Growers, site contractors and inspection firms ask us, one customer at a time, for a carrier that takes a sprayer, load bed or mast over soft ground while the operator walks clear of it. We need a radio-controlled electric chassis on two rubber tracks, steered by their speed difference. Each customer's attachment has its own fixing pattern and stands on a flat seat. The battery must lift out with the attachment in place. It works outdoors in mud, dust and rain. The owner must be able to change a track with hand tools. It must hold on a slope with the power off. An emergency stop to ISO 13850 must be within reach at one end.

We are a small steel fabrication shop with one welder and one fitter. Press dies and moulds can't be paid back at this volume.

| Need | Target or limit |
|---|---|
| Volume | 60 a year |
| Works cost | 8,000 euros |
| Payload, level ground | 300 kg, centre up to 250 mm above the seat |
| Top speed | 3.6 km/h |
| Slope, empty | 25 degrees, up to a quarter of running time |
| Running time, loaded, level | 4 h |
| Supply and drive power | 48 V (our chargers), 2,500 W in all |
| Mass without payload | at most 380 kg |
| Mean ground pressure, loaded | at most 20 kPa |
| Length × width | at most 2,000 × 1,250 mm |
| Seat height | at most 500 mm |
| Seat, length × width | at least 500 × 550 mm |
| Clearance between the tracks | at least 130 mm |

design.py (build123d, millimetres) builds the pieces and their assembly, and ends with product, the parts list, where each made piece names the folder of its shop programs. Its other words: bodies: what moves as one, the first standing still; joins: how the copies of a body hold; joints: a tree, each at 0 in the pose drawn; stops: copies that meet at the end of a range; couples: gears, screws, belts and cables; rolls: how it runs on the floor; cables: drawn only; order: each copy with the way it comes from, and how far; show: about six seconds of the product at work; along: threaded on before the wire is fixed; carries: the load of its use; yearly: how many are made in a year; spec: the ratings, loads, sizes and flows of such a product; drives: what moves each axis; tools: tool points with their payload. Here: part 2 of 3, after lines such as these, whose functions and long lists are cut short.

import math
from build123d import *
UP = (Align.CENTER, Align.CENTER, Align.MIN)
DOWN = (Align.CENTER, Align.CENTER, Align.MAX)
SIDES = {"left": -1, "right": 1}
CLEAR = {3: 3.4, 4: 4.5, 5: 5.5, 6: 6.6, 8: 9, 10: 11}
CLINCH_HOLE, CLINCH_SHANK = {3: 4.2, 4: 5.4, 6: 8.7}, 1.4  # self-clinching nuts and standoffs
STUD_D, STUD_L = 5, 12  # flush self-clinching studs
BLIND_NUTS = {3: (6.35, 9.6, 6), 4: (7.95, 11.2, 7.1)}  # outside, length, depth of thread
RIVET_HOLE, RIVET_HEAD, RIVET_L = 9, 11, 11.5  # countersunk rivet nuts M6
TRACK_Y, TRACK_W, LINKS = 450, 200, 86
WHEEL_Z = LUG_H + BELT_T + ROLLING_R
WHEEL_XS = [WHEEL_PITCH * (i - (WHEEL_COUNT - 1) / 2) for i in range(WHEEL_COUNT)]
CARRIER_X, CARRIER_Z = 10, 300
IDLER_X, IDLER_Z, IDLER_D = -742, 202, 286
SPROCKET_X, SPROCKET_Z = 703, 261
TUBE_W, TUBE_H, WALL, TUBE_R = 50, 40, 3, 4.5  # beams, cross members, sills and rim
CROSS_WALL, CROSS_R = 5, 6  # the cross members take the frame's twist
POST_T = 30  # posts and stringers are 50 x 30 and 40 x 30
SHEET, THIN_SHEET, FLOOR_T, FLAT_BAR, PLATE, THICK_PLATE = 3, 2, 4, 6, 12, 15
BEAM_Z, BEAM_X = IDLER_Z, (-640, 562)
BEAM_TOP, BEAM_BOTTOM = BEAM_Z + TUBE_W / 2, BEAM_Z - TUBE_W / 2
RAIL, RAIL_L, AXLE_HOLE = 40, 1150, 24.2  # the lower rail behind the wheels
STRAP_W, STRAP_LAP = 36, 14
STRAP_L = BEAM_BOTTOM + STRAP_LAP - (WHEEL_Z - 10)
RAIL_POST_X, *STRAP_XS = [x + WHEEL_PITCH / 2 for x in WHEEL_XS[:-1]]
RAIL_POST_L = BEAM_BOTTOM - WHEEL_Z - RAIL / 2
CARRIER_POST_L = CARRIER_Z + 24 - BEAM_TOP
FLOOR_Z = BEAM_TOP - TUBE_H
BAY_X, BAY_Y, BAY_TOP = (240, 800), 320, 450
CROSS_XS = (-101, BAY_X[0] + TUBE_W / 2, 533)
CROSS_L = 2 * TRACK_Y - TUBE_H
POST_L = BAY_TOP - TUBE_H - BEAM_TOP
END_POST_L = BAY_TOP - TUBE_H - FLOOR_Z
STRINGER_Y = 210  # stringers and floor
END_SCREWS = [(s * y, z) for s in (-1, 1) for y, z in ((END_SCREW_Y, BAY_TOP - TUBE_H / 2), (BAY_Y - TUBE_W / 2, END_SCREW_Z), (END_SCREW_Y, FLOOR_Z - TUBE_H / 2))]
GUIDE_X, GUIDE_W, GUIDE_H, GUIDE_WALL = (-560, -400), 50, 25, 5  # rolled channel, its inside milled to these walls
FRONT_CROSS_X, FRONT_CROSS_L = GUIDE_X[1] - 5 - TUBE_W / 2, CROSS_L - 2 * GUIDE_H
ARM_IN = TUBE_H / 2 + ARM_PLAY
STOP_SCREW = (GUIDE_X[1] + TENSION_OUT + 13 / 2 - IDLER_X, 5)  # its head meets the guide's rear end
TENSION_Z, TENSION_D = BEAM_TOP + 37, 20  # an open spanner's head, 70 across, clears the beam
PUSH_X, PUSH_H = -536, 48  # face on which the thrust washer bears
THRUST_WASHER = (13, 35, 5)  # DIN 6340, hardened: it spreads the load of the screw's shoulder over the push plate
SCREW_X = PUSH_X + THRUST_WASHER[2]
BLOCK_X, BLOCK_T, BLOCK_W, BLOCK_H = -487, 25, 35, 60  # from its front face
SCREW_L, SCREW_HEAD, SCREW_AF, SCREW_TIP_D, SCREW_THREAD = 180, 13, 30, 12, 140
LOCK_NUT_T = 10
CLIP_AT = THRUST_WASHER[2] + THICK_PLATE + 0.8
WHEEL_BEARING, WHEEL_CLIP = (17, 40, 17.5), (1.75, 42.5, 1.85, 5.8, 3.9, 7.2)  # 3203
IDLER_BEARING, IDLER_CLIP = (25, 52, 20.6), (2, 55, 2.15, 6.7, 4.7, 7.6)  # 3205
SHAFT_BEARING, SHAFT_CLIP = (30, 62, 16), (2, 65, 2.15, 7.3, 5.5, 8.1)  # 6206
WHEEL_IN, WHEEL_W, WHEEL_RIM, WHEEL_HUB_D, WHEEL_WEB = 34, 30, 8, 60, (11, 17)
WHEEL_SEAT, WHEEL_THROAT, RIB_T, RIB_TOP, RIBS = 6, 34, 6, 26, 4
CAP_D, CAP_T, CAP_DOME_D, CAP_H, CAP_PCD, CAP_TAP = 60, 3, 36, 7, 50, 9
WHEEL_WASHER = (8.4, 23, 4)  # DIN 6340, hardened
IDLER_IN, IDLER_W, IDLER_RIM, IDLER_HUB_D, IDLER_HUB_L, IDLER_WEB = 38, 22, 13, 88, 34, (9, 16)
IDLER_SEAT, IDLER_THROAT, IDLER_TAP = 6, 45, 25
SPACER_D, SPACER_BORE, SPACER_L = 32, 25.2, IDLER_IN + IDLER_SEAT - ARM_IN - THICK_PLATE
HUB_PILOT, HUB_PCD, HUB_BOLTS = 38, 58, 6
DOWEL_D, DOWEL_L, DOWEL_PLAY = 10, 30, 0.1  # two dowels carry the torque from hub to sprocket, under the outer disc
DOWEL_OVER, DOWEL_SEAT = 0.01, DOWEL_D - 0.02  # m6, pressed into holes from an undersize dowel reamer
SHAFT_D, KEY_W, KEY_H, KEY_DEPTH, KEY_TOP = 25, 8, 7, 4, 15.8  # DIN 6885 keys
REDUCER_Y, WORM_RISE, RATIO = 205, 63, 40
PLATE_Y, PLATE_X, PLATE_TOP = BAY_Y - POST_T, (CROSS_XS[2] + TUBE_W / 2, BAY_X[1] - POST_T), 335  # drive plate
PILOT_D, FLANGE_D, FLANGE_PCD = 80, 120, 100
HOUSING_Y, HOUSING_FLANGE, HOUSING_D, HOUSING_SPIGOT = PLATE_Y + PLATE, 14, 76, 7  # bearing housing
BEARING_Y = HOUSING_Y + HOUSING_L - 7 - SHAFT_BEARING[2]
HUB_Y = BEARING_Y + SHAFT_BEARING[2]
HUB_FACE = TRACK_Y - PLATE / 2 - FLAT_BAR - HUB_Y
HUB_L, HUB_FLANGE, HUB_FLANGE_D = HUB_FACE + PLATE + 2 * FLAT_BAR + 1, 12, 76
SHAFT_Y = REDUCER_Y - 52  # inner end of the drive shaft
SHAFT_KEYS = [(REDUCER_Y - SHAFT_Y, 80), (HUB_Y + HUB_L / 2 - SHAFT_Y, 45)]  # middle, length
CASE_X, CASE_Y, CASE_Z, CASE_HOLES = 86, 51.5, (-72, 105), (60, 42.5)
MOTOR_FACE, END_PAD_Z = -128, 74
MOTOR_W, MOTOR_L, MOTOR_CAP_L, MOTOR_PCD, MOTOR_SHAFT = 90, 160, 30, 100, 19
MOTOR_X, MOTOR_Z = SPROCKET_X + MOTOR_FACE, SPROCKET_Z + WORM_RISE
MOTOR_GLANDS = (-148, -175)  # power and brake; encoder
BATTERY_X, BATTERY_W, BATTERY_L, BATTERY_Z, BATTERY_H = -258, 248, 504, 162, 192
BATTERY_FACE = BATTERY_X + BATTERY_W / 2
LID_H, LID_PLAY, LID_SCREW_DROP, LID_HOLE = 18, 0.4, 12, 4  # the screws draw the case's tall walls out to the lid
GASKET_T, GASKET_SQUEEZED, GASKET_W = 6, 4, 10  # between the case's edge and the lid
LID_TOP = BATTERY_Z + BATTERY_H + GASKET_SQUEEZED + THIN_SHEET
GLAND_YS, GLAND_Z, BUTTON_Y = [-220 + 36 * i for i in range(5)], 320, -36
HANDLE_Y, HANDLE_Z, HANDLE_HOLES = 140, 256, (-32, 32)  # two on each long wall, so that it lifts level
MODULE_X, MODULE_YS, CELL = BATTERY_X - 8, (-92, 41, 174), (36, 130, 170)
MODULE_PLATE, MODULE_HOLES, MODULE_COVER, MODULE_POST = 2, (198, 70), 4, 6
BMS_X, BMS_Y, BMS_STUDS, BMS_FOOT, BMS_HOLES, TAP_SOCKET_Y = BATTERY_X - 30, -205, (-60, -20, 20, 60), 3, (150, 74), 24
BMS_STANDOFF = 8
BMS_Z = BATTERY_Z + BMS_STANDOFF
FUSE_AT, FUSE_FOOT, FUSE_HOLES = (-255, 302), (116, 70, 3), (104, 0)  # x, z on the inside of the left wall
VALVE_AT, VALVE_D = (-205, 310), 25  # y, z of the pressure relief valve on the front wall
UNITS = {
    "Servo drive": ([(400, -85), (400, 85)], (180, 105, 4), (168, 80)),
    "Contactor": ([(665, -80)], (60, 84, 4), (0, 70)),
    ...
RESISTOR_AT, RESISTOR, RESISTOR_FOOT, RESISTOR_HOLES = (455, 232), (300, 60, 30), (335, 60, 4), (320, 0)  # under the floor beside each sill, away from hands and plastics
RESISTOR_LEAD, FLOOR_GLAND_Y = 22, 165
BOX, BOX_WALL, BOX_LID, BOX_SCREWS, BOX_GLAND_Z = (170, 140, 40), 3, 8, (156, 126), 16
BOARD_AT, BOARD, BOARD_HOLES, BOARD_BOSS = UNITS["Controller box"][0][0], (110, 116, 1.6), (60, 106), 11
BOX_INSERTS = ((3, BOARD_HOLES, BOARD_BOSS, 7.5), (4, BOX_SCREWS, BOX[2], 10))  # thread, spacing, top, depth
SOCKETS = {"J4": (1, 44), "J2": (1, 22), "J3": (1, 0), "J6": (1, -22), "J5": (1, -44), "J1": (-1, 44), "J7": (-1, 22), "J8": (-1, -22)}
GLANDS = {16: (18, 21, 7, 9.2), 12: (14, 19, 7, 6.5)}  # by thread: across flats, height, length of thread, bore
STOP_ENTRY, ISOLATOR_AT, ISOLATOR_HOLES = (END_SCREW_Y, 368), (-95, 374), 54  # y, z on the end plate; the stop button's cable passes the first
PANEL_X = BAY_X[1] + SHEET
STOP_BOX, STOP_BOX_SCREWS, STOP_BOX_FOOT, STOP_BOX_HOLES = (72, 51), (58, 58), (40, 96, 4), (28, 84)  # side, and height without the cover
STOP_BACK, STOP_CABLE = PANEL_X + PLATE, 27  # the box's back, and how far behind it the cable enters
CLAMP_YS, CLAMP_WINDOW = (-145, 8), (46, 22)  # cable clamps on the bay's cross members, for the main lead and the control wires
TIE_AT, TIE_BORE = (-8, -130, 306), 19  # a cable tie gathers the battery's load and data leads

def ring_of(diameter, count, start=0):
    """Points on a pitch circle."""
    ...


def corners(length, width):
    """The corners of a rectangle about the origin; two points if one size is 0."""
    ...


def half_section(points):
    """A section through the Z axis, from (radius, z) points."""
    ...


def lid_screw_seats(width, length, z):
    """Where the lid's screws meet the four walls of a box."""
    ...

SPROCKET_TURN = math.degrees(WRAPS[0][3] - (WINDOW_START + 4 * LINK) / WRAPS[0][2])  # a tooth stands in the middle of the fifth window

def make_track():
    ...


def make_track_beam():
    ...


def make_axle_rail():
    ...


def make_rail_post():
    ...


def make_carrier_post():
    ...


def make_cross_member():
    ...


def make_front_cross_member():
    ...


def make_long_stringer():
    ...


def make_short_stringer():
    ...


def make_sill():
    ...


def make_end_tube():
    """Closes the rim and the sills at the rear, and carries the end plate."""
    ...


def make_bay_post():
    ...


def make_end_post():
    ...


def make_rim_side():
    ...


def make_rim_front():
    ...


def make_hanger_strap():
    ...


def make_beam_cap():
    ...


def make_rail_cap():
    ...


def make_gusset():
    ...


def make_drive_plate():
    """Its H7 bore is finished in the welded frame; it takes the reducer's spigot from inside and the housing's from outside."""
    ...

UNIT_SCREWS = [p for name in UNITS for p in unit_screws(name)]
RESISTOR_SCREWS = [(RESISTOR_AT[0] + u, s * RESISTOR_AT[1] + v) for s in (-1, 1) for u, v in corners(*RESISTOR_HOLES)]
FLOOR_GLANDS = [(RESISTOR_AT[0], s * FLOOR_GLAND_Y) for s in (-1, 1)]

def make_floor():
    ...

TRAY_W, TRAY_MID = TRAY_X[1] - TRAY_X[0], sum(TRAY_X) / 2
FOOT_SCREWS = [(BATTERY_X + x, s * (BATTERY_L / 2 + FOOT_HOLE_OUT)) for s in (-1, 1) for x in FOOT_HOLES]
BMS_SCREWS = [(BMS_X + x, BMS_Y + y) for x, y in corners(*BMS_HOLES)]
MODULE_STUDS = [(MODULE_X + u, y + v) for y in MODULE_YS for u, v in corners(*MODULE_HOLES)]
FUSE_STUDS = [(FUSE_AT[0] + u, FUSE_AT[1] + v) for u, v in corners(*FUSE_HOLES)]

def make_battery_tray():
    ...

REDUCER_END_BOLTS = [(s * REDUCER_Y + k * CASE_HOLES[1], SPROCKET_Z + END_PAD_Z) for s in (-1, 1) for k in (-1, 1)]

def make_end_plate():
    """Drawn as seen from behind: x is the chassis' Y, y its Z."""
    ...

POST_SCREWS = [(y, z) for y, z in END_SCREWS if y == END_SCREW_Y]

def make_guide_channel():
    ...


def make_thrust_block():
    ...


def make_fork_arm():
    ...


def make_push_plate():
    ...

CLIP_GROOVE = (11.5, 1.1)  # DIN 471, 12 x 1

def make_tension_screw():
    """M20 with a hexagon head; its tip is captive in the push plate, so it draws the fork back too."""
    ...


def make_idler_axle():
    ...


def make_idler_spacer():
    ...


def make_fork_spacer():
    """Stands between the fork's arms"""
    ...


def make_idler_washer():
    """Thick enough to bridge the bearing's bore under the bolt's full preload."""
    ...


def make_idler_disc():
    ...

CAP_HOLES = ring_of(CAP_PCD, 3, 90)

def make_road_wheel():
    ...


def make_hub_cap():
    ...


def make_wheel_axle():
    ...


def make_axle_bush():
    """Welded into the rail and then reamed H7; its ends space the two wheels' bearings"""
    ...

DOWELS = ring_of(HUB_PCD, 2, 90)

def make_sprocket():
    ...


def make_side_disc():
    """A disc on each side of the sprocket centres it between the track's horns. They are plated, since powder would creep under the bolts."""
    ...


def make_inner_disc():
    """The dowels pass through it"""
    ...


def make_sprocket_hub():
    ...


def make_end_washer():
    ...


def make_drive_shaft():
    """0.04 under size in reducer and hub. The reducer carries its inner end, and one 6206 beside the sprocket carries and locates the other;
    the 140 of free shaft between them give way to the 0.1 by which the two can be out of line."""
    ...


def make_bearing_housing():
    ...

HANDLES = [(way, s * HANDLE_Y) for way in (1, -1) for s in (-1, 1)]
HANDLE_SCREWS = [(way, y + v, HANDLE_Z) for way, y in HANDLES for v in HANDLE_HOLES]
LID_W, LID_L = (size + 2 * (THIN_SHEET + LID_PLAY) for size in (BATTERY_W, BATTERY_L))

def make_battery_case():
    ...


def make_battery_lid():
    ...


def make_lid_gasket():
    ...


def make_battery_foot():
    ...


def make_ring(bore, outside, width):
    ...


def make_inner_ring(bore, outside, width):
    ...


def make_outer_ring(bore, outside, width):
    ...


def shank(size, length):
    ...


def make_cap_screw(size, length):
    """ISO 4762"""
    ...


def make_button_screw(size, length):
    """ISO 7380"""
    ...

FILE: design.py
def hexagon(flats, height):
    """A hexagon on z = 0 with its top corners turned off."""
    with BuildPart() as head:
        with BuildSketch():
            RegularPolygon(flats / 2, 6, major_radius=False)
        extrude(amount=height)
        Cone(0.475 * flats + 1.732 * height, 0.475 * flats, height, align=UP, mode=Mode.INTERSECT)
    return head.part


def make_hex_bolt(size, length):
    """ISO 4017"""
    with BuildPart() as bolt:
        add(hexagon(*{8: (13, 5.3), 10: (16, 6.4)}[size]))
        revolve(shank(size, length), Axis.Z)
    return bolt.part


def make_dowel():
    """ISO 8734"""
    with BuildPart() as dowel:
        Cylinder((DOWEL_D + DOWEL_OVER) / 2, DOWEL_L, align=UP)
        chamfer(dowel.edges().filter_by(GeomType.CIRCLE), 0.8)
    return dowel.part


def make_stud():
    """Self-clinching, from the sheet's far face; its head sinks flush, and is drawn as shank"""
    with BuildPart() as stud:
        Cylinder(STUD_D / 2, STUD_L, align=UP)
        chamfer(stud.edges().sort_by(Axis.Z)[-1], 0.6)
    return stud.part


def make_nut(size, flats, height):
    with BuildPart() as nut:
        add(hexagon(flats, height))
        Cylinder(size / 2, height, align=UP, mode=Mode.SUBTRACT)
    return nut.part


def make_stop_nut(size):
    """ISO 10511"""
    flats, thread_l, collar, height = {4: (7, 3.2, 6.6, 5), 5: (8, 4.7, 7.5, 6.2)}[size]
    with BuildPart() as nut:
        add(hexagon(flats, thread_l))
        Cylinder(collar / 2, height, align=UP)
        Cylinder(size / 2, height, align=UP, mode=Mode.SUBTRACT)
    return nut.part


def make_standoff(length):
    """Self-clinching, M3, from the sheet's far face. Its hexagon head sinks flush into the sheet, and is drawn as barrel"""
    return make_ring(3, CLINCH_HOLE[3], length)


def make_blind_nut(size):
    """Self-clinching, from the sheet's inner face; its closed end seals the hole."""
    outside, length, depth = BLIND_NUTS[size]
    r, top = CLINCH_HOLE[size] / 2 + 0.01, length - CLINCH_SHANK
    with BuildPart() as nut:
        revolve(half_section([(size / 2, -CLINCH_SHANK), (r, -CLINCH_SHANK), (r, 0), (outside / 2, 0), (outside / 2, 3.2), (r, 3.2), (r, top), (0, top),
                              (0, depth - CLINCH_SHANK), (size / 2, depth - CLINCH_SHANK)]), Axis.Z)
    return nut.part


def make_clinch_nut():
    """M6"""
    with BuildPart() as nut:
        revolve(half_section([(3, -0.9), (CLINCH_HOLE[6] / 2, -0.9), (CLINCH_HOLE[6] / 2, 0), (5.5, 0), (5.5, 4), (3, 4)]), Axis.Z)
    return nut.part


def make_rivet_nut():
    """At its set length; the collar that folds out behind the wall is left off"""
    r, head = RIVET_HOLE / 2, RIVET_HEAD / 2
    with BuildPart() as nut:
        revolve(half_section([(3.6, 0), (head, 0), (r, r - head), (r, -RIVET_L), (3, -RIVET_L), (3, -4.5), (3.6, -4.5)]), Axis.Z)
    return nut.part


def make_bore_circlip(thickness, groove, slot, lug, back, gap):
    """DIN 472, as it lies in its groove."""
    r = groove / 2
    eyes = [(s * (gap / 2 + 2.4), -math.sqrt((r - lug / 2 - 0.3) ** 2 - (gap / 2 + 2.4) ** 2)) for s in (-1, 1)]
    with BuildPart() as clip:
        with BuildSketch():
            Circle(r)
            with Locations((0, -0.2 * back)):
                Circle(r - 0.8 * back, mode=Mode.SUBTRACT)
            with Locations(*eyes):
                Circle(lug / 2)
            Rectangle(gap, groove, align=(Align.CENTER, Align.MAX), mode=Mode.SUBTRACT)
            with Locations(*eyes):
                Circle(2.5 / 2, mode=Mode.SUBTRACT)
        extrude(amount=thickness)
    return clip.part


def make_shaft_circlip():
    """DIN 471, 12 x 1"""
    r, eyes = CLIP_GROOVE[0] / 2, [(-3.4, -6.7), (3.4, -6.7)]
    with BuildPart() as clip:
        with BuildSketch():
            with Locations((0, 0.4)):
                Circle(r + 1.8)
            with Locations(*eyes):
                Circle(1.7)
            Circle(r, mode=Mode.SUBTRACT)
            Rectangle(3.3, 4 * r, align=(Align.CENTER, Align.MAX), mode=Mode.SUBTRACT)
            with Locations(*eyes):
                Circle(1.7 / 2, mode=Mode.SUBTRACT)
        extrude(amount=1)
    return clip.part


def make_key(width, height, length):
    """DIN 6885 A"""
    with BuildPart() as key:
        with BuildSketch():
            SlotOverall(length, width)
        extrude(amount=height)
    return key.part


# ======== Bought: worm reducer. Origin on its output axis, Z along that axis toward the sprocket, Y up
OUTPUT_FACE, END_PAD = PLATE_Y - REDUCER_Y, BAY_X[1] - SPROCKET_X
WORM_AXIS = Plane((0, WORM_RISE, 0), x_dir=(0, 1, 0), z_dir=(1, 0, 0))
MOTOR_HOLES = ring_of(MOTOR_PCD, 4, 45)
OUTPUT_BEARING, OUTPUT_BEARING_AT = (40, 68, 15), (-45, 30)  # 6008
WORM_BEARING, WORM_BEARING_AT = (30, 55, 13), (-80, 62)  # 6006


def make_left_reducer_case():
    low, high = CASE_Z
    with BuildPart() as case:
        with BuildSketch():
            with Locations((0, (low + high - 5) / 2)):
                RectangleRounded(2 * CASE_X, high - 5 - low, 8)
        extrude(amount=CASE_Y, both=True)
        with Locations(*[(0, (low + high - 5) / 2, s * CASE_Y) for s in (-1, 1)]):
            Box(2 * CASE_X - 14, high - low - 19, 10, mode=Mode.SUBTRACT)  # sunk side panels
        with Locations(*[(0, y, 0) for y in range(26, 83, 8)]):
            Box(2 * CASE_X - 14, 2.5, 2 * CASE_Y - 5)  # side fins
        with Locations(*[(x, high - 3, 0) for x in (-21, 0, 21)]):
            Box(3.5, 6, 2 * CASE_Y)  # top ribs
        with Locations(*[(s * CASE_HOLES[0], high - 4, 0) for s in (-1, 1)]):
            Box(40, 8, 2 * CASE_Y)  # mounting pads
        feet = corners(2 * CASE_HOLES[0], 2 * CASE_HOLES[1])
        with Locations(*[Plane((x, high, z), z_dir=(0, 1, 0)) for x, z in feet]):
            Cylinder(4.25, 12, align=DOWN, mode=Mode.SUBTRACT)
        with Locations(Plane((-46, high - 5, 0), z_dir=(0, 1, 0))):
            Cylinder(10, 5, align=UP)
            add(hexagon(13, 10))  # breather
        revolve(half_section([(0, -54), (42, -54), (42, -52), (58, -52), (60, 0), (54, 46), (48, 56), (48, OUTPUT_FACE - 16), (FLANGE_D / 2, OUTPUT_FACE - 16),
                              (FLANGE_D / 2, OUTPUT_FACE), (PILOT_D / 2 - 0.03, OUTPUT_FACE), (PILOT_D / 2 - 0.03, OUTPUT_FACE + 2.4), (PILOT_D / 2 - 0.6, OUTPUT_FACE + 3), (0, OUTPUT_FACE + 3)]), Axis.Z)
        with Locations(*[(x, y, -52) for x, y in ring_of(FLANGE_PCD, 8, 22.5)]):
            Cylinder(3.4, 10, align=UP, mode=Mode.SUBTRACT)
        with Locations(WORM_AXIS.offset(MOTOR_FACE)):
            Cylinder(37, -CASE_X - MOTOR_FACE + 1, align=UP)
        with BuildSketch(WORM_AXIS.offset(-CASE_X + 4)):
            RectangleRounded(76, 84, 8)  # foot of the motor's bell, with its four bolts
        extrude(amount=-12)
        with Locations(*[Plane((-CASE_X - 8, WORM_RISE + y, z), z_dir=(-1, 0, 0)) for y, z in corners(60, 68)]):
            add(hexagon(10, 5))
        with BuildSketch(WORM_AXIS.offset(MOTOR_FACE)):
            RectangleRounded(MOTOR_W + 4, MOTOR_W + 4, 10)
            with Locations(*MOTOR_HOLES):
                Circle(6 / 2, mode=Mode.SUBTRACT)  # M6
        extrude(amount=13)
        pads = [Plane((END_PAD, END_PAD_Z, s * CASE_HOLES[1]), z_dir=(1, 0, 0)) for s in (-1, 1)]
        with Locations(*pads):
            Cylinder(8.5, 24, align=DOWN)
            Cylinder(8 / 2, 16, align=DOWN, mode=Mode.SUBTRACT)  # M8
        with Locations(*[(x, y, OUTPUT_FACE) for x, y in ring_of(FLANGE_PCD, 4)]):
            Cylinder(8 / 2, 15, align=DOWN, mode=Mode.SUBTRACT)  # M8
        a, b = OUTPUT_BEARING_AT
        revolve(half_section([(0, -54), (20.2, -54), (20.2, a), (34, a), (34, -26), (55, -26), (55, 26), (34, 26), (34, b + 15), (20.2, b + 15), (20.2, 54), (35, 54), (35, OUTPUT_FACE + 3), (0, OUTPUT_FACE + 3)]),
                Axis.Z, mode=Mode.SUBTRACT)
        a, b = WORM_BEARING_AT
        for start, end, r in ((MOTOR_FACE, MOTOR_FACE + 4, PILOT_D / 2), (MOTOR_FACE, a - 8, 24), (a - 8, a, 15.2), (a, b + 13, WORM_BEARING[1] / 2)):
            with Locations(WORM_AXIS.offset(start)):
                Cylinder(r, end - start, align=UP, mode=Mode.SUBTRACT)
    return case.part


def make_right_reducer_case():
    with BuildPart() as case:
        add(mirror(make_left_reducer_case(), Plane.XY, mode=Mode.PRIVATE))
    return case.part


def make_worm_wheel():
    """Drawn to its root circle, without teeth"""
    with BuildPart() as wheel:
        Cylinder(51, 28)
        Cylinder(23, 2 * OUTPUT_BEARING_AT[1])
        Cylinder(OUTPUT_BEARING[0] / 2, 112)
        Cylinder(SHAFT_D / 2, 112, mode=Mode.SUBTRACT)
        Box(KEY_TOP, KEY_W, 112, align=(Align.MIN, Align.CENTER, Align.CENTER), mode=Mode.SUBTRACT)
    return wheel.part


def make_worm():
    """Along Z from the motor's flange; its hollow end takes the motor's keyed shaft."""
    middle = -MOTOR_FACE
    with BuildPart() as worm:
        revolve(half_section([(MOTOR_SHAFT / 2, 6), (15, 6), (15, middle - 67), (18, middle - 67), (18, middle - 60), (11.5, middle - 55),
                              (11.5, middle + 55), (18, middle + 58), (18, middle + 62), (15, middle + 62), (15, middle + 74), (0, middle + 74), (0, 44), (MOTOR_SHAFT / 2, 44)]), Axis.Z)
        Box(12.3, 6, 44, align=(Align.MIN, Align.CENTER, Align.MIN), mode=Mode.SUBTRACT)
    return worm.part


# ======== Bought: servo motor. Shaft along +Z from its flange, glands toward +X
MOTOR_BEARING, MOTOR_BEARING_AT = (20, 47, 14), (-16, -130)  # 6204


def make_motor_housing():
    with BuildPart() as housing:
        with BuildSketch():
            RectangleRounded(MOTOR_W, MOTOR_W, 7)
        extrude(amount=-MOTOR_L)
        with BuildSketch(Plane.XY.offset(-10)):
            with Locations(*corners(MOTOR_W, MOTOR_W)):
                RectangleRounded(32, 32, 6)  # corner flutes give the flange screws room
        extrude(amount=-MOTOR_L, mode=Mode.SUBTRACT)
        with BuildSketch(Plane.XY.offset(-MOTOR_L)) as cap:
            Rectangle(76, 76)
            chamfer(cap.vertices(), 19)
        extrude(amount=-MOTOR_CAP_L)
        with Locations(*[(x, y, -MOTOR_L - 10) for x, y in ring_of(74, 4, 45)]):
            Cylinder(6, MOTOR_CAP_L, align=DOWN, mode=Mode.SUBTRACT)
            Cylinder(3, 4, align=DOWN)  # the cap's screws, in their flutes
        with BuildSketch(Plane.XY.offset(-10)):
            with Locations(*corners(MOTOR_W, 36), *corners(36, MOTOR_W)):
                Circle(1)  # grooves along the flanks
        extrude(amount=-MOTOR_L, mode=Mode.SUBTRACT)
        gland_plate = Plane((MOTOR_W / 2, 0, MOTOR_GLANDS[0]), x_dir=(0, 1, 0), z_dir=(1, 0, 0))
        with BuildSketch(gland_plate):
            RectangleRounded(32, 24, 3)
        extrude(amount=3)
        with Locations(*[gland_plate.location * Pos(x, y) for x, y in corners(25, 17)]):
            Cylinder(2.2, 5, align=UP)  # the gland plate's screws
        Cylinder(PILOT_D / 2 - 0.03, 3, align=UP)
        with Locations(*MOTOR_HOLES):
            Cylinder(CLEAR[6] / 2, 10, align=DOWN, mode=Mode.SUBTRACT)
        for z, r in zip(MOTOR_GLANDS, (11, 7)):
            with Locations(Plane((37, 0, z), z_dir=(1, 0, 0))):
                Cylinder(r, 22, align=UP)
        a, b = MOTOR_BEARING_AT
        revolve(half_section([(0, 3), (10.2, 3), (10.2, a + 14), (23.5, a + 14), (23.5, a), (38, a), (38, b + 14), (23.5, b + 14), (23.5, b - 2), (35, b - 2), (35, 2 - MOTOR_L),
                              (24, 2 - MOTOR_L), (24, 3 - MOTOR_L - MOTOR_CAP_L), (0, 3 - MOTOR_L - MOTOR_CAP_L)]), Axis.Z, mode=Mode.SUBTRACT)
    return housing.part


def make_motor_rotor():
    with BuildPart() as rotor:
        revolve(half_section([(0, 40), (8.8, 40), (MOTOR_SHAFT / 2 - 0.01, 39.3), (MOTOR_SHAFT / 2 - 0.01, 4), (10, 4), (10, -24), (22.5, -24), (22.5, -108), (10, -108), (10, -157), (4, -157), (4, -178), (0, -178)]), Axis.Z)
        with BuildSketch(Plane.YZ.offset(6)):
            with Locations((0, 23)):
                SlotOverall(28, 6, rotation=90)
        extrude(amount=6, mode=Mode.SUBTRACT)
    return rotor.part


# ======== Bought: electrics, each about the middle of its foot
STUDS = {  # terminals: x, y, and the height of their tops
    "Servo drive": [(x, y, 58) for x, ys in ((-62, (-33, -11, 11, 33)), (0, (-11, 11)), (62, (-33, 0, 33))) for y in ys],  # motor and encoder, data, supply and resistor
    "Contactor": [(0, -15, 76), (0, 15, 76), (-20, 0, 70)],  # in, out, and the plug of coil and auxiliary contact
    "Drive fuse block": [(20, 0, 32), (-20, -15, 32), (-20, 15, 32)],
    "Minus bar": [(0, y, 30) for y in (-39, -13, 13, 39)],
    "Converter": [(-30, 0, 34), (30, -12, 34), (30, 12, 34)],
    "Receiver": [(0, -15, 22)],
    "Charge socket": [],
    "Battery socket": [(24, -14, 32), (24, 14, 32)],
    "Branch fuse": [(0, -10, 26), (0, 10, 26)],
}
UNIT_BODIES = {"Servo drive": (154, 105, 52), "Contactor": (56, 56, 64), "Drive fuse block": (66, 60, 26), "Minus bar": (26, 104, 22), "Converter": (84, 60, 28),
               "Receiver": (36, 48, 16), "Charge socket": (44, 37, 16), "Battery socket": (80, 56, 26), "Branch fuse": (22, 40, 20)}
PLUGS = {"Battery": (-20, (30, 56, 40), 28), "Charge": (0, (18, 37, 30), 16)}  # place along its socket, what stands above that, and the pitch of its poles
PLUG_AT = {kind: Vector(*UNITS[f"{kind} socket"][0][0], FLOOR_Z) + Vector(x, 0, UNIT_BODIES[f"{kind} socket"][2]) for kind, (x, *_) in PLUGS.items()}


def make_unit(name):
    _, foot, spacing = UNITS[name]
    length, width, height = UNIT_BODIES[name]
    with BuildPart() as unit:
        with BuildSketch():
            RectangleRounded(*foot[:2], 3)
            with Locations(*corners(*spacing)):
                Circle(CLEAR[4] / 2, mode=Mode.SUBTRACT)
        extrude(amount=foot[2])
        with BuildSketch():
            RectangleRounded(length, width, 3)
        extrude(amount=height)
        for x, y, top in STUDS[name]:
            with Locations((x, y, height)):
                Cylinder(4, top - height, align=UP)
        if name in ("Servo drive", "Converter"):
            with Locations(*[(0, s * width / 2, z) for s in (-1, 1) for z in range(9, height - 4, 7)]):
                Box(length, 10, 3.5, mode=Mode.SUBTRACT)  # cooling fins
    return unit.part


def make_plug(kind):
    """What stands above its socket."""
    length, width, height = PLUGS[kind][1]
    with BuildPart() as plug:
        with BuildSketch():
            RectangleRounded(length, width, 5)
        extrude(amount=height)
    return plug.part


def make_braking_resistor():
    length, width, height = RESISTOR
    with BuildPart() as resistor:
        with BuildSketch():
            RectangleRounded(*RESISTOR_FOOT[:2], 3)
            with Locations(*corners(*RESISTOR_HOLES)):
                Circle(CLEAR[4] / 2, mode=Mode.SUBTRACT)
        extrude(amount=RESISTOR_FOOT[2])
        Box(length, width, height, align=UP)
        with Locations(*[(0, y, height) for y in range(-20, 21, 10)]):
            Box(length, 4, 4, mode=Mode.SUBTRACT)  # cooling fins
        with Locations(Plane((0, width / 2, RESISTOR_LEAD), z_dir=(0, 1, 0))):
            Cylinder(5, 5, align=UP)  # potted cable outlet
    return resistor.part


def box_entry(reference):
    """The place on the controller box's outside that faces that socket."""
    end, y = SOCKETS[reference]
    return Plane((end * BOX[0] / 2, y, BOX_GLAND_Z), (0, end, 0), (end, 0, 0)).location


def make_controller_box():
    """With lugs, and brass inserts for board and cover; its entries are knocked out."""
    _, foot, spacing = UNITS["Controller box"]
    with BuildPart() as box:
        with BuildSketch():
            RectangleRounded(*foot[:2], 3)
            with Locations(*corners(*spacing)):
                Circle(CLEAR[4] / 2, mode=Mode.SUBTRACT)
        extrude(amount=foot[2])
        with BuildSketch():
            RectangleRounded(*BOX[:2], 7)
        extrude(amount=BOX[2])
        with BuildSketch(Plane.XY.offset(BOX_WALL)):
            Rectangle(BOX[0] - 2 * BOX_WALL, BOX[1] - 2 * BOX_WALL)
            with Locations(*corners(*BOX_SCREWS)):
                RectangleRounded(12, 12, 2, mode=Mode.SUBTRACT)
        extrude(amount=BOX[2], mode=Mode.SUBTRACT)
        with Locations(*corners(*BOARD_HOLES)):
            Cylinder(3.5, BOARD_BOSS, align=UP)
        for size, holes, z, depth in BOX_INSERTS:
            with Locations(*[(x, y, z) for x, y in corners(*holes)]):
                Cylinder(size / 2, depth, align=DOWN, mode=Mode.SUBTRACT)
        with Locations(*map(box_entry, SOCKETS)):
            Cylinder(12.3 / 2, BOX_WALL, align=DOWN, mode=Mode.SUBTRACT)
    return box.part


def make_controller_cover():
    """Its foamed-in gasket is drawn as part of it"""
    with BuildPart() as cover:
        with BuildSketch():
            RectangleRounded(*BOX[:2], 7)
            with Locations(*corners(*BOX_SCREWS)):
                Circle(CLEAR[4] / 2, mode=Mode.SUBTRACT)
        extrude(amount=BOX_LID)
        with BuildSketch():
            Rectangle(BOX[0] - 2 * BOX_WALL, BOX[1] - 2 * BOX_WALL)
            with Locations(*corners(*BOX_SCREWS)):
                RectangleRounded(12, 12, 2, mode=Mode.SUBTRACT)
        extrude(amount=BOX_LID - BOX_WALL, mode=Mode.SUBTRACT)
    return cover.part


DATA_SOCKET_L, DATA_PLUG_L = 4, 38


def make_data_socket():
    with BuildPart() as socket:
        add(hexagon(GLANDS[12][0], DATA_SOCKET_L))
        Cylinder(12 / 2, GLANDS[12][2], align=DOWN)
    return socket.part


def make_data_plug():
    """What stands outside its socket."""
    with BuildPart() as plug:
        revolve(half_section([(0, 0), (7.25, 0), (7.25, 13), (6, 13), (6, 27), (4, DATA_PLUG_L), (0, DATA_PLUG_L)]), Axis.Z)
    return plug.part


MODULE_POSTS = [(2 * CELL[0], -45), (-2 * CELL[0], 45)]


def make_cell_module():
    """Five prismatic cells in series, insulated and strapped between end plates with feet; a cover lies over their welded links."""
    stack = 5 * CELL[0]
    with BuildPart() as module:
        with BuildSketch():
            with GridLocations(CELL[0], 0, 5, 1):
                RectangleRounded(CELL[0] + 0.2, CELL[1], 3)
        extrude(amount=CELL[2])
        Box(stack + 2 * MODULE_PLATE, CELL[1] - 8, CELL[2], align=UP)  # end plates
        with BuildSketch():
            RectangleRounded(MODULE_HOLES[0] + 16, MODULE_HOLES[1] + 20, 3)  # their feet
            with Locations(*corners(*MODULE_HOLES)):
                Circle(6 / 2, mode=Mode.SUBTRACT)
        extrude(amount=MODULE_PLATE)
        with Locations((0, 0, CELL[2])):
            Box(stack - 4, CELL[1] - 4, MODULE_COVER, align=UP)
        with Locations(*[(x, y, CELL[2]) for x, y in MODULE_POSTS]):
            Cylinder(8, MODULE_POST, align=UP)
    return module.part


FUSE_TERMINALS, FUSE_TOP = [(-31, GLAND_Z - FUSE_AT[1]), (31, GLAND_Z - FUSE_AT[1]), (31, FUSE_AT[1] - GLAND_Z)], 36  # along X and up: in, main out, charge out


def make_fuse_holder():
    with BuildPart() as holder:
        with BuildSketch():
            RectangleRounded(*FUSE_FOOT[:2], 3)
            with Locations(*corners(*FUSE_HOLES)):
                Circle(CLEAR[STUD_D] / 2, mode=Mode.SUBTRACT)
        extrude(amount=FUSE_FOOT[2])
        with BuildSketch():
            RectangleRounded(88, 66, 3)
        extrude(amount=FUSE_TOP - 6)
        with Locations(*[(x, -up) for x, up in FUSE_TERMINALS]):
            Cylinder(4, FUSE_TOP, align=UP)
    return holder.part


def make_relief_valve():
    """Its membrane breathes, and bursts open if a cell vents; the inside is left off"""
    with BuildPart() as valve:
        add(hexagon(30, 5))
        revolve(half_section([(0, -9), (VALVE_D / 2, -9), (VALVE_D / 2, 7), (15, 7), (15, 11), (13, 13), (0, 13)]), Axis.Z)
    return valve.part


def make_management_board():
    with BuildPart() as unit:
        with BuildSketch():
            RectangleRounded(170, 82, 3)
            with Locations(*corners(*BMS_HOLES)):
                Circle(CLEAR[3] / 2, mode=Mode.SUBTRACT)
        extrude(amount=BMS_FOOT)
        Box(170, 64, 20, align=UP)
        with Locations(*[(x, 0, 20) for x in BMS_STUDS]):
            Cylinder(5, 5, align=UP)
        with Locations((0, TAP_SOCKET_Y, 20)):
            Box(40, 6, 5, align=UP)
    return unit.part


def make_cable_clamp():
    width, height = CLAMP_WINDOW
    with BuildPart() as clamp:
        with BuildSketch(Plane.YZ):
            with Locations((0, height / 2 + 2)):
                RectangleRounded(width + 4, height + 4, 4)
                RectangleRounded(width, height, 2, mode=Mode.SUBTRACT)
        extrude(amount=4, both=True)
        Box(20, width + 4, 2, align=UP)
    return clamp.part


def make_cable_tie():
    """Drawn tight, its tail cut off."""
    with BuildPart() as tie:
        Cylinder(TIE_BORE / 2 + 1.2, 4.8)
        with Locations((0, TIE_BORE / 2)):
            Box(7, 5.5, 8, align=(Align.CENTER, Align.MIN, Align.CENTER))
        Cylinder(TIE_BORE / 2, 8, mode=Mode.SUBTRACT)
    return tie.part


def make_gland(size):
    flats, height, thread_l, bore = GLANDS[size]
    r = size / 2
    with BuildPart() as gland:
        add(hexagon(flats, 5))
        revolve(half_section([(0, -thread_l), (r, -thread_l), (r, 0), (r - 0.5, 0), (r - 0.5, 9), (0, 9)]), Axis.Z)
        with Locations((0, 0, 8)):
            add(hexagon(flats, height - 13))
        revolve(half_section([(0, height - 5), (r + 0.5, height - 5), (r, height - 2), (r - 2, height), (0, height)]), Axis.Z)
        Cylinder(bore / 2, 50, mode=Mode.SUBTRACT)
    return gland.part


def make_power_button():
    with BuildPart() as button:
        revolve(half_section([(0, -30), (8, -30), (8, -18), (11, -18), (11, 0), (12.5, 0), (12.5, 1), (11, 2.5), (9, 2.5), (9, 1.5), (8.5, 1.5), (8.5, 4), (0, 4)]), Axis.Z)
    return button.part


def make_handle():
    """A folding chest handle, its bail lying against the wall; one solid"""
    with BuildPart() as handle:
        with BuildSketch():
            RectangleRounded(82, 28, 4)
            with Locations(*[(x, 0) for x in HANDLE_HOLES]):
                Circle(CLEAR[4] / 2, mode=Mode.SUBTRACT)
        extrude(amount=2)
        with Locations((0, 9, 5.5)):
            Cylinder(4.5, 50, rotation=(0, 90, 0))
        with BuildLine(Plane.XY.offset(5.5)) as bail:
            FilletPolyline((-20, 9), (-35, 9), (-35, 40), (35, 40), (35, 9), (20, 9), radius=8)
        with BuildSketch(Plane((-20, 9, 5.5), z_dir=(1, 0, 0))):
            Circle(2.5)
        sweep(path=bail.line)
    return handle.part


def make_isolator_body():
    with BuildPart() as body:
        with BuildSketch():
            RectangleRounded(68, 68, 6)
            with Locations(*corners(ISOLATOR_HOLES, ISOLATOR_HOLES)):
                Circle(CLEAR[4] / 2, mode=Mode.SUBTRACT)
        extrude(amount=6)
        Cylinder(29, 11, align=UP)
        Cylinder(24, 24, align=DOWN)
        with Locations((-13, 0, -24), (13, 0, -24)):
            Cylinder(4, 16, align=DOWN)  # terminal studs
        revolve(half_section([(0, 11), (6.1, 11), (6.1, 2.1), (8.1, 2.1), (8.1, -1.1), (0, -1.1)]), Axis.Z, mode=Mode.SUBTRACT)
    return body.part


def make_isolator_knob():
    with BuildPart() as knob:
        revolve(half_section([(0, -1), (8, -1), (8, 2), (6, 2), (6, 11.1), (25, 11.1), (25, 15), (23, 17), (0, 17)]), Axis.Z)
        with BuildSketch(Plane.XY.offset(17)):
            SlotOverall(44, 9)
        extrude(amount=5)
    return knob.part


def make_stop_box():
    """With lugs, and brass inserts for its cover; the cable enters from below."""
    side, height = STOP_BOX
    with BuildPart() as box:
        with BuildSketch():
            RectangleRounded(*STOP_BOX_FOOT[:2], 3)
            with Locations(*corners(*STOP_BOX_HOLES)):
                Circle(CLEAR[4] / 2, mode=Mode.SUBTRACT)
        extrude(amount=STOP_BOX_FOOT[2])
        with BuildSketch():
            RectangleRounded(side, side, 7)
        extrude(amount=height)
        with BuildSketch(Plane.XY.offset(BOX_WALL)):
            Rectangle(side - 2 * BOX_WALL, side - 2 * BOX_WALL)
            with Locations(*corners(*STOP_BOX_SCREWS)):
                RectangleRounded(12, 12, 2, mode=Mode.SUBTRACT)
        extrude(amount=height, mode=Mode.SUBTRACT)
        with Locations(*[(x, y, height) for x, y in corners(*STOP_BOX_SCREWS)]):
            Cylinder(4 / 2, 10, align=DOWN, mode=Mode.SUBTRACT)
        with Locations(Plane((0, -side / 2, STOP_CABLE), z_dir=(0, -1, 0))):
            Cylinder(12.3 / 2, BOX_WALL, align=DOWN, mode=Mode.SUBTRACT)
    return box.part


def make_stop_cover():
    """The button's yellow ground; its gasket is drawn as part of it"""
    with BuildPart() as cover:
        with BuildSketch():
            RectangleRounded(STOP_BOX[0], STOP_BOX[0], 7)
            Circle(22.3 / 2, mode=Mode.SUBTRACT)  # IEC 60947-5-1 button hole
            with Locations(*corners(*STOP_BOX_SCREWS)):
                Circle(CLEAR[4] / 2, mode=Mode.SUBTRACT)
        extrude(amount=SHEET)
    return cover.part


def make_stop_body():
    with BuildPart() as body:
        revolve(half_section([(0, -13), (11, -13), (11, 0), (14.75, 0), (14.75, 10), (13.75, 11), (9.2, 11), (9.2, 5), (0, 5)]), Axis.Z)
    return body.part


def make_stop_head():
    with BuildPart() as head:
        with Locations((0, 0, 39)):
            Cylinder(20, 12, align=DOWN)
        fillet(head.edges().group_by(Axis.Z)[-1], 5)
        revolve(half_section([(0, 10), (9, 10), (9, 16.5), (13, 16.5), (14, 27), (0, 27)]), Axis.Z)
    return head.part


def make_stop_contacts():
    with BuildPart() as contacts:
        with Locations((0, 0, -13)):
            Box(29.5, 29.5, 6, align=DOWN)
        with Locations((-5, 0, -19), (5, 0, -19)):
            Box(9.7, 38, 28, align=DOWN)
    return contacts.part


# ======== Where the copies stand
def facing(x, y, z, way, turn=0):
    """At that point, with Z along Y (way = 1) or against it; turn is counter-clockwise as seen from the left side."""
    return Plane((x, y, z), (math.cos(math.radians(turn)), 0, math.sin(math.radians(turn))), (0, way, 0)).location


def rearward(x, y, z, way=1):
    """At that point, with Z along X (way = 1) or against it, and Y up."""
    return Plane((x, y, z), (0, way, 0), (way, 0, 0)).location


def upright(x, y, z, y_dir):
    """A tube standing up, its Y along y_dir."""
    return Plane((x, y, z), (0, 0, 1), Vector(0, 0, 1).cross(Vector(y_dir))).location


def lift(z):
    return Pos(0, 0, z)


def copies(piece, *numbers):
    return [f"{piece}-{n}" for n in numbers]


def every(piece, count):
    return copies(piece, *range(1, count + 1))


BOTH = (-1, 1)
ACROSS = Rot(0, 0, -90)  # a tube lying across the chassis, its +Y side to the rear
STATIONS = [(x, WHEEL_Z, f"wheel {i + 1}") for i, x in enumerate(WHEEL_XS)] + [(CARRIER_X, CARRIER_Z, "carrier")]
WHEEL_TURNS = (70, 30, 10, 20, 25, -15, 0, 0, 0)
WHEELS = [(f"{side} {name} {'outer' if way == s else 'inner'}", side, way, facing(x, s * TRACK_Y + way * WHEEL_IN, z, way, turn))
          for side, s in SIDES.items() for (x, z, name), turn in zip(STATIONS, WHEEL_TURNS) for way in (s, -s)]
IDLERS = [(f"{side} idler {'outer' if way == s else 'inner'}", side, way, facing(IDLER_X, s * TRACK_Y + way * IDLER_IN, IDLER_Z, way)) for side, s in SIDES.items() for way in (s, -s)]
OUTPUTS = [facing(SPROCKET_X, 0, SPROCKET_Z, s, SPROCKET_TURN + 20) for s in BOTH]  # Z along each drive shaft, from the middle plane
FLANGES = [facing(SPROCKET_X, 0, SPROCKET_Z, s) for s in BOTH]
REDUCERS = [facing(SPROCKET_X, s * REDUCER_Y, SPROCKET_Z, -1) for s in BOTH]
MOTORS = [Plane((MOTOR_X, s * REDUCER_Y, MOTOR_Z), (0, -s, 0), (1, 0, 0)).location for s in BOTH]
KEY_SEAT = lambda radius, middle: Plane((radius, 0, middle), (0, 0, 1), (1, 0, 0)).location
LID_SEATS = [Pos(BATTERY_X, 0, 0) * seat.location for seat in lid_screw_seats(LID_W, LID_L, LID_TOP - LID_SCREW_DROP)]
BOX_AT, BOARD_Z = Pos(*BOARD_AT, FLOOR_Z), FLOOR_Z + BOARD_BOSS
BOX_GLANDS = [reference for reference in SOCKETS if reference != "J8"]  # the battery's data lead has a plug instead
FLIP = Rot(180, 0, 0)


def on_battery(way, y, z):
    """On the outside of the battery's rear (1) or front (-1) wall."""
    return rearward(BATTERY_X + way * BATTERY_W / 2, y, z, way)


if __name__ == "__main__":
    track = make_track()
    beam, rail, rail_post, carrier_post, strap = make_track_beam(), make_axle_rail(), make_rail_post(), make_carrier_post(), make_hanger_strap()
    beam_cap, rail_cap, guide, block, wheel_axle = make_beam_cap(), make_rail_cap(), make_guide_channel(), make_thrust_block(), make_wheel_axle()
    cross, long_stringer, short_stringer, sill, end_tube = make_cross_member(), make_long_stringer(), make_short_stringer(), make_sill(), make_end_tube()
    bay_post, end_post, rim_side, gusset, drive_plate = make_bay_post(), make_end_post(), make_rim_side(), make_gusset(), make_drive_plate()
    wheel, hub_cap, wheel_washer, wheel_clip, bush = make_road_wheel(), make_hub_cap(), make_ring(*WHEEL_WASHER), make_bore_circlip(*WHEEL_CLIP), make_axle_bush()
    arm, push_plate, tension_screw, tip_clip, lock_nut = make_fork_arm(), make_push_plate(), make_tension_screw(), make_shaft_circlip(), make_nut(TENSION_D, SCREW_AF, LOCK_NUT_T)

    idler, idler_axle, spacer, idler_clip, idler_washer = make_idler_disc(), make_idler_axle(), make_idler_spacer(), make_bore_circlip(*IDLER_CLIP), make_idler_washer()
    fork_spacer, thrust_washer = make_fork_spacer(), make_ring(*THRUST_WASHER)
    sprocket, disc, hub, end_washer, shaft, housing = make_sprocket(), make_side_disc(), make_sprocket_hub(), make_end_washer(), make_drive_shaft(), make_bearing_housing()
    wheel_rings, idler_rings, shaft_rings = ((make_inner_ring(*b), make_outer_ring(*b)) for b in (WHEEL_BEARING, IDLER_BEARING, SHAFT_BEARING))
    inner_disc, dowel, shaft_clip = make_inner_disc(), make_dowel(), make_bore_circlip(*SHAFT_CLIP)
    motor_key, (reducer_key, hub_key) = make_key(6, 6, 28), (make_key(KEY_W, KEY_H, length) for _, length in SHAFT_KEYS)
    worm, worm_wheel, output_bearing, worm_bearing = make_worm(), make_worm_wheel(), make_ring(40.1, *OUTPUT_BEARING[1:]), make_ring(30.1, *WORM_BEARING[1:])
    motor, rotor, stator, motor_bearing = make_motor_housing(), make_motor_rotor(), make_ring(46, 76, 92), make_ring(20.1, *MOTOR_BEARING[1:])
    brake, encoder = make_ring(20.2, 70, 24), make_ring(8.2, 48, 16)
    foot, module, gland, gland_nut, handle = make_battery_foot(), make_cell_module(), make_gland(16), make_nut(16, 19, 2.8), make_handle()
    rivet_nut, clinch_nut, stop_nut, blind_nut = make_rivet_nut(), make_clinch_nut(), make_stop_nut(4), {size: make_blind_nut(size) for size in BLIND_NUTS}
    standoff, clinch_stud, stud_nut, small_gland, small_gland_nut = make_standoff(BMS_STANDOFF), make_stud(), make_stop_nut(STUD_D), make_gland(12), make_nut(12, 15, 2.8)
    unit, cable_clamp, resistor = {name: make_unit(name) for name in UNIT_BODIES}, make_cable_clamp(), make_braking_resistor()
    on_floor = lambda name: [Pos(x, y, FLOOR_Z) * unit[name] for x, y in UNITS[name][0]]
    socket = {size: make_cap_screw(*size) for size in ((3, 8), (4, 8), (4, 16), (6, 12), (6, 20), (8, 12), (8, 25), (10, 25))}
    button = {size: make_button_screw(*size) for size in ((3, 8), (4, 8), (4, 10), (4, 16), (6, 16), (6, 30))}
    bolt = {size: make_hex_bolt(*size) for size in ((8, 16), (8, 35), (10, 25))}

    assembly = Compound(children=[
        *[Pos(sum(BEAM_X) / 2, s * TRACK_Y, BEAM_Z) * beam for s in BOTH],  # Track beam
        *[Pos(0, s * TRACK_Y, WHEEL_Z) * rail for s in BOTH],  # Axle rail
        *[upright(RAIL_POST_X, s * TRACK_Y, BEAM_BOTTOM - RAIL_POST_L / 2, (0, 1, 0)) * rail_post for s in BOTH],  # Rail post
        *[upright(CARRIER_X, s * TRACK_Y, BEAM_TOP + CARRIER_POST_L / 2, (0, 1, 0)) * carrier_post for s in BOTH],  # Carrier post
        *[facing(x, s * TRACK_Y + way * RAIL / 2, BEAM_BOTTOM + STRAP_LAP - STRAP_L / 2, way) * strap for s in BOTH for way in BOTH for x in STRAP_XS],  # Hanger strap
        *[rearward(x, s * TRACK_Y, BEAM_Z, way) * beam_cap for s in BOTH for x, way in zip(BEAM_X, BOTH)],  # Beam cap
        *[rearward(BAY_X[0], s * (BAY_Y - TUBE_W / 2), FLOOR_Z - TUBE_H / 2, -1) * Rot(0, 0, 90) * beam_cap for s in BOTH],  # Beam cap
        *[rearward(way * RAIL_L / 2, s * TRACK_Y, WHEEL_Z, way) * rail_cap for s in BOTH for way in BOTH],  # Rail cap
        *[Pos(CARRIER_X, s * TRACK_Y, BEAM_TOP + CARRIER_POST_L) * rail_cap for s in BOTH],  # Rail cap
        *[facing(sum(GUIDE_X) / 2, s * TRACK_Y + way * (TUBE_H / 2 + GUIDE_H), BEAM_Z, -way) * guide for s in BOTH for way in BOTH],  # Guide channel
        *[rearward(BLOCK_X, s * TRACK_Y, TENSION_Z) * block for s in BOTH],  # Thrust block
        *[facing(x, s * TRACK_Y, z, 1) * bush for s in BOTH for x, z, _ in STATIONS],  # Axle bush
        *[Pos(x, 0, BEAM_TOP - TUBE_H / 2) * ACROSS * cross for x in CROSS_XS],  # Cross member
        Pos(FRONT_CROSS_X, 0, BEAM_Z) * ACROSS * make_front_cross_member(),  # Front cross member-1
        *[Pos(sum(CROSS_XS[:2]) / 2, s * STRINGER_Y, BEAM_TOP - TUBE_H / 2) * long_stringer for s in BOTH],  # Long stringer
        *[Pos(sum(CROSS_XS[1:]) / 2, s * STRINGER_Y, BEAM_TOP - TUBE_H / 2) * short_stringer for s in BOTH],  # Short stringer
        *[Pos(CROSS_XS[2] - TUBE_W / 2, s * CROSS_L / 2, BEAM_TOP - CROSS_R - FLAT_BAR) * Rot(0, 0, 135 + 45 * s) * gusset for s in BOTH],  # Gusset
        *[Pos(sum(BAY_X) / 2, s * (BAY_Y - TUBE_W / 2), FLOOR_Z - TUBE_H / 2) * sill for s in BOTH],  # Sill
        *[Pos(BAY_X[1] - TUBE_W / 2, 0, z - TUBE_H / 2) * ACROSS * end_tube for z in (FLOOR_Z, BAY_TOP)],  # End tube
        *[upright(x, s * (BAY_Y - POST_T / 2), BEAM_TOP + POST_L / 2, (1, 0, 0)) * bay_post for s in BOTH for x in CROSS_XS[1:]],  # Bay post
        *[upright(BAY_X[1] - POST_T / 2, s * (BAY_Y - TUBE_W / 2), FLOOR_Z + END_POST_L / 2, (1, 0, 0)) * end_post for s in BOTH],  # End post
        *[Pos(sum(BAY_X) / 2, s * (BAY_Y - TUBE_W / 2), BAY_TOP - TUBE_H / 2) * Rot(90 + 90 * s, 0, 0) * rim_side for s in BOTH],  # Rim side
        Pos(BAY_X[0] + TUBE_W / 2, 0, BAY_TOP - TUBE_H / 2) * ACROSS * make_rim_front(),  # Rim front-1
        *[facing(SPROCKET_X, s * (PLATE_Y + PLATE / 2) + PLATE / 2, SPROCKET_Z, -1) * drive_plate for s in BOTH],  # Drive plate
        lift(FLOOR_Z - FLOOR_T) * make_floor(),  # Floor-1
        Pos(TRAY_MID, 0, BATTERY_Z - FLOOR_T) * make_battery_tray(),  # Battery tray-1
        rearward(BAY_X[1], 0, 0) * make_end_plate(),  # End plate-1
        *[rearward(BAY_X[1], y, z) * rivet_nut for y, z in END_SCREWS],  # Rivet nut
        *[rearward(PANEL_X, y, z) * button[6, 16] for y, z in END_SCREWS if (y, z) not in POST_SCREWS],  # End plate screw

        *[Pos(0, s * TRACK_Y, 0) * track for s in BOTH],  # Track
        *[facing(x, s * TRACK_Y, z, 1) * wheel_axle for s in BOTH for x, z, _ in STATIONS],  # Wheel axle
        *[at * wheel for *_, at in WHEELS],  # Road wheel
        *[at * lift(WHEEL_SEAT) * wheel_rings[0] for *_, at in WHEELS],  # Wheel bearing inner ring
        *[at * lift(WHEEL_SEAT) * wheel_rings[1] for *_, at in WHEELS],  # Wheel bearing outer ring
        *[at * lift(WHEEL_SEAT + WHEEL_BEARING[2]) * wheel_clip for *_, at in WHEELS],  # Wheel circlip
        *[at * lift(WHEEL_SEAT + WHEEL_BEARING[2]) * wheel_washer for *_, at in WHEELS],  # Wheel washer
        *[at * lift(WHEEL_SEAT + WHEEL_BEARING[2] + WHEEL_WASHER[2]) * bolt[8, 16] for *_, at in WHEELS],  # Wheel bolt
        *[at * lift(WHEEL_W) * hub_cap for *_, at in WHEELS],  # Hub cap
        *[at * Pos(x, y, WHEEL_W + CAP_T) * button[4, 10] for *_, at in WHEELS for x, y in CAP_HOLES],  # Cap screw

        *[facing(IDLER_X, s * TRACK_Y + way * (ARM_IN + THICK_PLATE / 2) + THICK_PLATE / 2, IDLER_Z, -1) * arm for s in BOTH for way in BOTH],  # Fork arm
        *[facing(IDLER_X + STOP_SCREW[0], s * TRACK_Y + way * (ARM_IN + THICK_PLATE), IDLER_Z + STOP_SCREW[1], way) * socket[8, 12] for s in BOTH for way in BOTH],  # Stop screw
        *[rearward(PUSH_X, s * TRACK_Y, TENSION_Z, -1) * push_plate for s in BOTH],  # Push plate
        *[rearward(PUSH_X, s * TRACK_Y, TENSION_Z) * thrust_washer for s in BOTH],  # Thrust washer
        *[rearward(SCREW_X, s * TRACK_Y, TENSION_Z) * tension_screw for s in BOTH],  # Tension screw
        *[rearward(SCREW_X - CLIP_AT, s * TRACK_Y, TENSION_Z, -1) * tip_clip for s in BOTH],  # Screw circlip
        *[rearward(BLOCK_X, s * TRACK_Y, TENSION_Z, -1) * lock_nut for s in BOTH],  # Lock nut
        *[facing(IDLER_X, s * TRACK_Y - ARM_IN, IDLER_Z, 1) * fork_spacer for s in BOTH],  # Fork spacer
        *[facing(IDLER_X, s * TRACK_Y, IDLER_Z, 1) * idler_axle for s in BOTH],  # Idler axle
        *[at * lift(IDLER_SEAT - SPACER_L) * spacer for *_, at in IDLERS],  # Idler spacer
        *[at * idler for *_, at in IDLERS],  # Idler disc
        *[at * lift(IDLER_SEAT) * idler_rings[0] for *_, at in IDLERS],  # Idler bearing inner ring
        *[at * lift(IDLER_SEAT) * idler_rings[1] for *_, at in IDLERS],  # Idler bearing outer ring
        *[at * lift(IDLER_SEAT + IDLER_BEARING[2]) * idler_clip for *_, at in IDLERS],  # Idler circlip
        *[at * lift(IDLER_SEAT + IDLER_BEARING[2]) * idler_washer for *_, at in IDLERS],  # Idler washer
        *[at * lift(IDLER_SEAT + IDLER_BEARING[2] + FLAT_BAR) * bolt[10, 25] for *_, at in IDLERS],  # Idler bolt

        *[at * lift(HOUSING_Y) * housing for at in FLANGES],  # Bearing housing
        *[at * Pos(x, y, HOUSING_Y + HOUSING_FLANGE) * socket[10, 25] for at in FLANGES for x, y in ring_of(FLANGE_PCD, 4, 45)],  # Housing screw
        *[at * lift(BEARING_Y) * shaft_rings[0] for at in FLANGES],  # Shaft bearing inner ring
        *[at * lift(BEARING_Y) * shaft_rings[1] for at in FLANGES],  # Shaft bearing outer ring
        *[at * lift(HUB_Y) * shaft_clip for at in FLANGES],  # Housing circlip
        *[at * lift(SHAFT_Y) * shaft for at in OUTPUTS],  # Drive shaft
        *[at * KEY_SEAT(SHAFT_D / 2 - KEY_DEPTH, SHAFT_Y + SHAFT_KEYS[0][0]) * reducer_key for at in OUTPUTS],  # Reducer key
        *[at * KEY_SEAT(SHAFT_D / 2 - KEY_DEPTH, SHAFT_Y + SHAFT_KEYS[1][0]) * hub_key for at in OUTPUTS],  # Hub key
        *[at * lift(HUB_Y) * hub for at in OUTPUTS],  # Sprocket hub
        *[at * Pos(x, y, TRACK_Y + PLATE / 2 - 1 - DOWEL_L) * dowel for at in OUTPUTS for x, y in DOWELS],  # Sprocket dowel
        *[at * lift(HUB_Y + HUB_FACE) * inner_disc for at in OUTPUTS],  # Inner disc
        *[at * lift(TRACK_Y + PLATE / 2) * disc for at in OUTPUTS],  # Side disc
        *[at * lift(TRACK_Y - PLATE / 2) * sprocket for at in OUTPUTS],  # Sprocket
        *[at * Pos(x, y, TRACK_Y + PLATE / 2 + FLAT_BAR) * bolt[8, 35] for at in OUTPUTS for x, y in ring_of(HUB_PCD, HUB_BOLTS)],  # Sprocket bolt
        *[at * lift(HUB_Y + HUB_L) * end_washer for at in OUTPUTS],  # End washer
        *[at * lift(HUB_Y + HUB_L + FLAT_BAR) * bolt[10, 25] for at in OUTPUTS],  # Shaft bolt

        REDUCERS[0] * make_left_reducer_case(),  # Left reducer case-1
        REDUCERS[1] * make_right_reducer_case(),  # Right reducer case-1
        *[at * lift(REDUCER_Y) * worm_wheel for at in OUTPUTS],  # Worm wheel
        *[at * worm for at in MOTORS],  # Worm
        *[at * lift(z) * output_bearing for at in REDUCERS for z in OUTPUT_BEARING_AT],  # Reducer output bearing
        *[at * lift(z - MOTOR_FACE) * worm_bearing for at in MOTORS for z in WORM_BEARING_AT],  # Reducer worm bearing
        *[at * Pos(x, y, HOUSING_Y) * socket[8, 25] for at in FLANGES for x, y in ring_of(FLANGE_PCD, 4)],  # Reducer screw
        *[rearward(PANEL_X, y, z) * bolt[8, 16] for y, z in REDUCER_END_BOLTS],  # Reducer end bolt
        *[at * motor for at in MOTORS],  # Motor housing
        *[at * lift(-112) * stator for at in MOTORS],  # Motor stator
        *[at * rotor for at in MOTORS],  # Motor rotor
        *[at * lift(z) * motor_bearing for at in MOTORS for z in MOTOR_BEARING_AT],  # Motor bearing
        *[at * lift(-157) * brake for at in MOTORS],  # Motor brake
        *[at * lift(-180) * encoder for at in MOTORS],  # Motor encoder
        *[at * KEY_SEAT(6, 23) * motor_key for at in MOTORS],  # Motor key
        *[at * Pos(x, y, -10) * Rot(180, 0, 0) * socket[6, 20] for at in MOTORS for x, y in MOTOR_HOLES],  # Motor screw

        Pos(BATTERY_X, 0, BATTERY_Z) * make_battery_case(),  # Battery case-1
        Pos(BATTERY_X, 0, LID_TOP) * Rot(180, 0, 0) * make_battery_lid(),  # Battery lid-1
        Pos(BATTERY_X, 0, LID_TOP - THIN_SHEET - GASKET_T) * make_lid_gasket(),  # Lid gasket-1
        *[at * lift(-2 * THIN_SHEET - LID_PLAY) * Rot(180, 0, 0) * blind_nut[3] for at in LID_SEATS],  # Lid nut
        *[at * button[3, 8] for at in LID_SEATS],  # Lid screw
        *[Pos(BATTERY_X, s * BATTERY_L / 2, BATTERY_Z) * Rot(0, 0, 90 - 90 * s) * foot for s in BOTH],  # Battery foot
        *[Pos(x, y, BATTERY_Z + WALL) * socket[6, 12] for x, y in FOOT_SCREWS],  # Foot screw
        *[Pos(x, y, BATTERY_Z - FLOOR_T) * Rot(180, 0, 0) * clinch_nut for x, y in FOOT_SCREWS],  # Tray nut
        *[Pos(MODULE_X, y, BATTERY_Z + THIN_SHEET) * module for y in MODULE_YS],  # Cell module
        *[Pos(x, y, BATTERY_Z) * clinch_stud for x, y in MODULE_STUDS],  # Battery stud
        *[facing(x, -BATTERY_L / 2, z, 1) * clinch_stud for x, z in FUSE_STUDS],  # Battery stud
        *[Pos(x, y, BATTERY_Z + THIN_SHEET + MODULE_PLATE) * stud_nut for x, y in MODULE_STUDS],  # Stud nut
        *[facing(x, THIN_SHEET + FUSE_FOOT[2] - BATTERY_L / 2, z, 1) * stud_nut for x, z in FUSE_STUDS],  # Stud nut
        facing(FUSE_AT[0], THIN_SHEET - BATTERY_L / 2, FUSE_AT[1], 1) * make_fuse_holder(),  # Fuse holder-1
        on_battery(-1, *VALVE_AT) * make_relief_valve(),  # Relief valve-1
        on_battery(-1, *VALVE_AT) * lift(-THIN_SHEET) * FLIP * make_nut(VALVE_D, 30, 4),  # Relief valve nut-1
        *[Pos(x, y, BATTERY_Z) * standoff for x, y in BMS_SCREWS],  # Battery standoff
        Pos(BMS_X, BMS_Y, BMS_Z) * make_management_board(),  # Battery management unit-1
        *[Pos(x, y, BMS_Z + BMS_FOOT) * socket[3, 8] for x, y in BMS_SCREWS],  # Management unit screw
        *[rearward(BATTERY_FACE, y, GLAND_Z) * gland for y in GLAND_YS],  # Cable gland
        *[rearward(BATTERY_FACE - THIN_SHEET, y, GLAND_Z, -1) * gland_nut for y in GLAND_YS],  # Gland nut
        rearward(BATTERY_FACE, BUTTON_Y, GLAND_Z) * make_power_button(),  # Power button-1
        rearward(BATTERY_FACE - THIN_SHEET, BUTTON_Y, GLAND_Z, -1) * make_nut(22, 25, 3),  # Power button nut-1
        *[on_battery(way, y, HANDLE_Z) * handle for way, y in HANDLES],  # Handle
        *[on_battery(*screw) * lift(2) * button[4, 8] for screw in HANDLE_SCREWS],  # Handle screw
        *[on_battery(*screw) * lift(-THIN_SHEET) * FLIP * blind_nut[4] for screw in HANDLE_SCREWS],  # Handle nut

        *on_floor("Servo drive"),  # Servo drive
        *on_floor("Contactor"),  # Contactor
        *on_floor("Drive fuse block"),  # Drive fuse block
        *on_floor("Minus bar"),  # Minus bar
        *on_floor("Converter"),  # Converter
        *on_floor("Receiver"),  # Receiver
        *on_floor("Branch fuse"),  # Branch fuse
        *on_floor("Charge socket"),  # Charge socket
        *on_floor("Battery socket"),  # Battery socket
        Pos(PLUG_AT["Charge"]) * make_plug("Charge"),  # Charge plug-1
        Pos(PLUG_AT["Battery"]) * make_plug("Battery"),  # Battery plug-1
        *[Pos(RESISTOR_AT[0], s * RESISTOR_AT[1], FLOOR_Z - FLOOR_T) * Rot(0, 0, 90 - 90 * s) * FLIP * resistor for s in BOTH],  # Braking resistor
        *[Pos(x, y, FLOOR_Z + 4) * socket[4, 8] for x, y in UNIT_SCREWS],  # Unit screw
        *[Pos(x, y, FLOOR_Z - FLOOR_T - RESISTOR_FOOT[2]) * FLIP * socket[4, 8] for x, y in RESISTOR_SCREWS],  # Resistor screw
        *[Pos(x, y, BEAM_TOP) * cable_clamp for x in CROSS_XS[1:] for y in CLAMP_YS],  # Cable clamp
        rearward(*TIE_AT) * make_cable_tie(),  # Cable tie-1
        BOX_AT * make_controller_box(),  # Controller box-1
        *[BOX_AT * box_entry(reference) * small_gland for reference in BOX_GLANDS],  # Small gland
        *[Pos(x, y, FLOOR_Z) * small_gland for x, y in FLOOR_GLANDS],  # Small gland
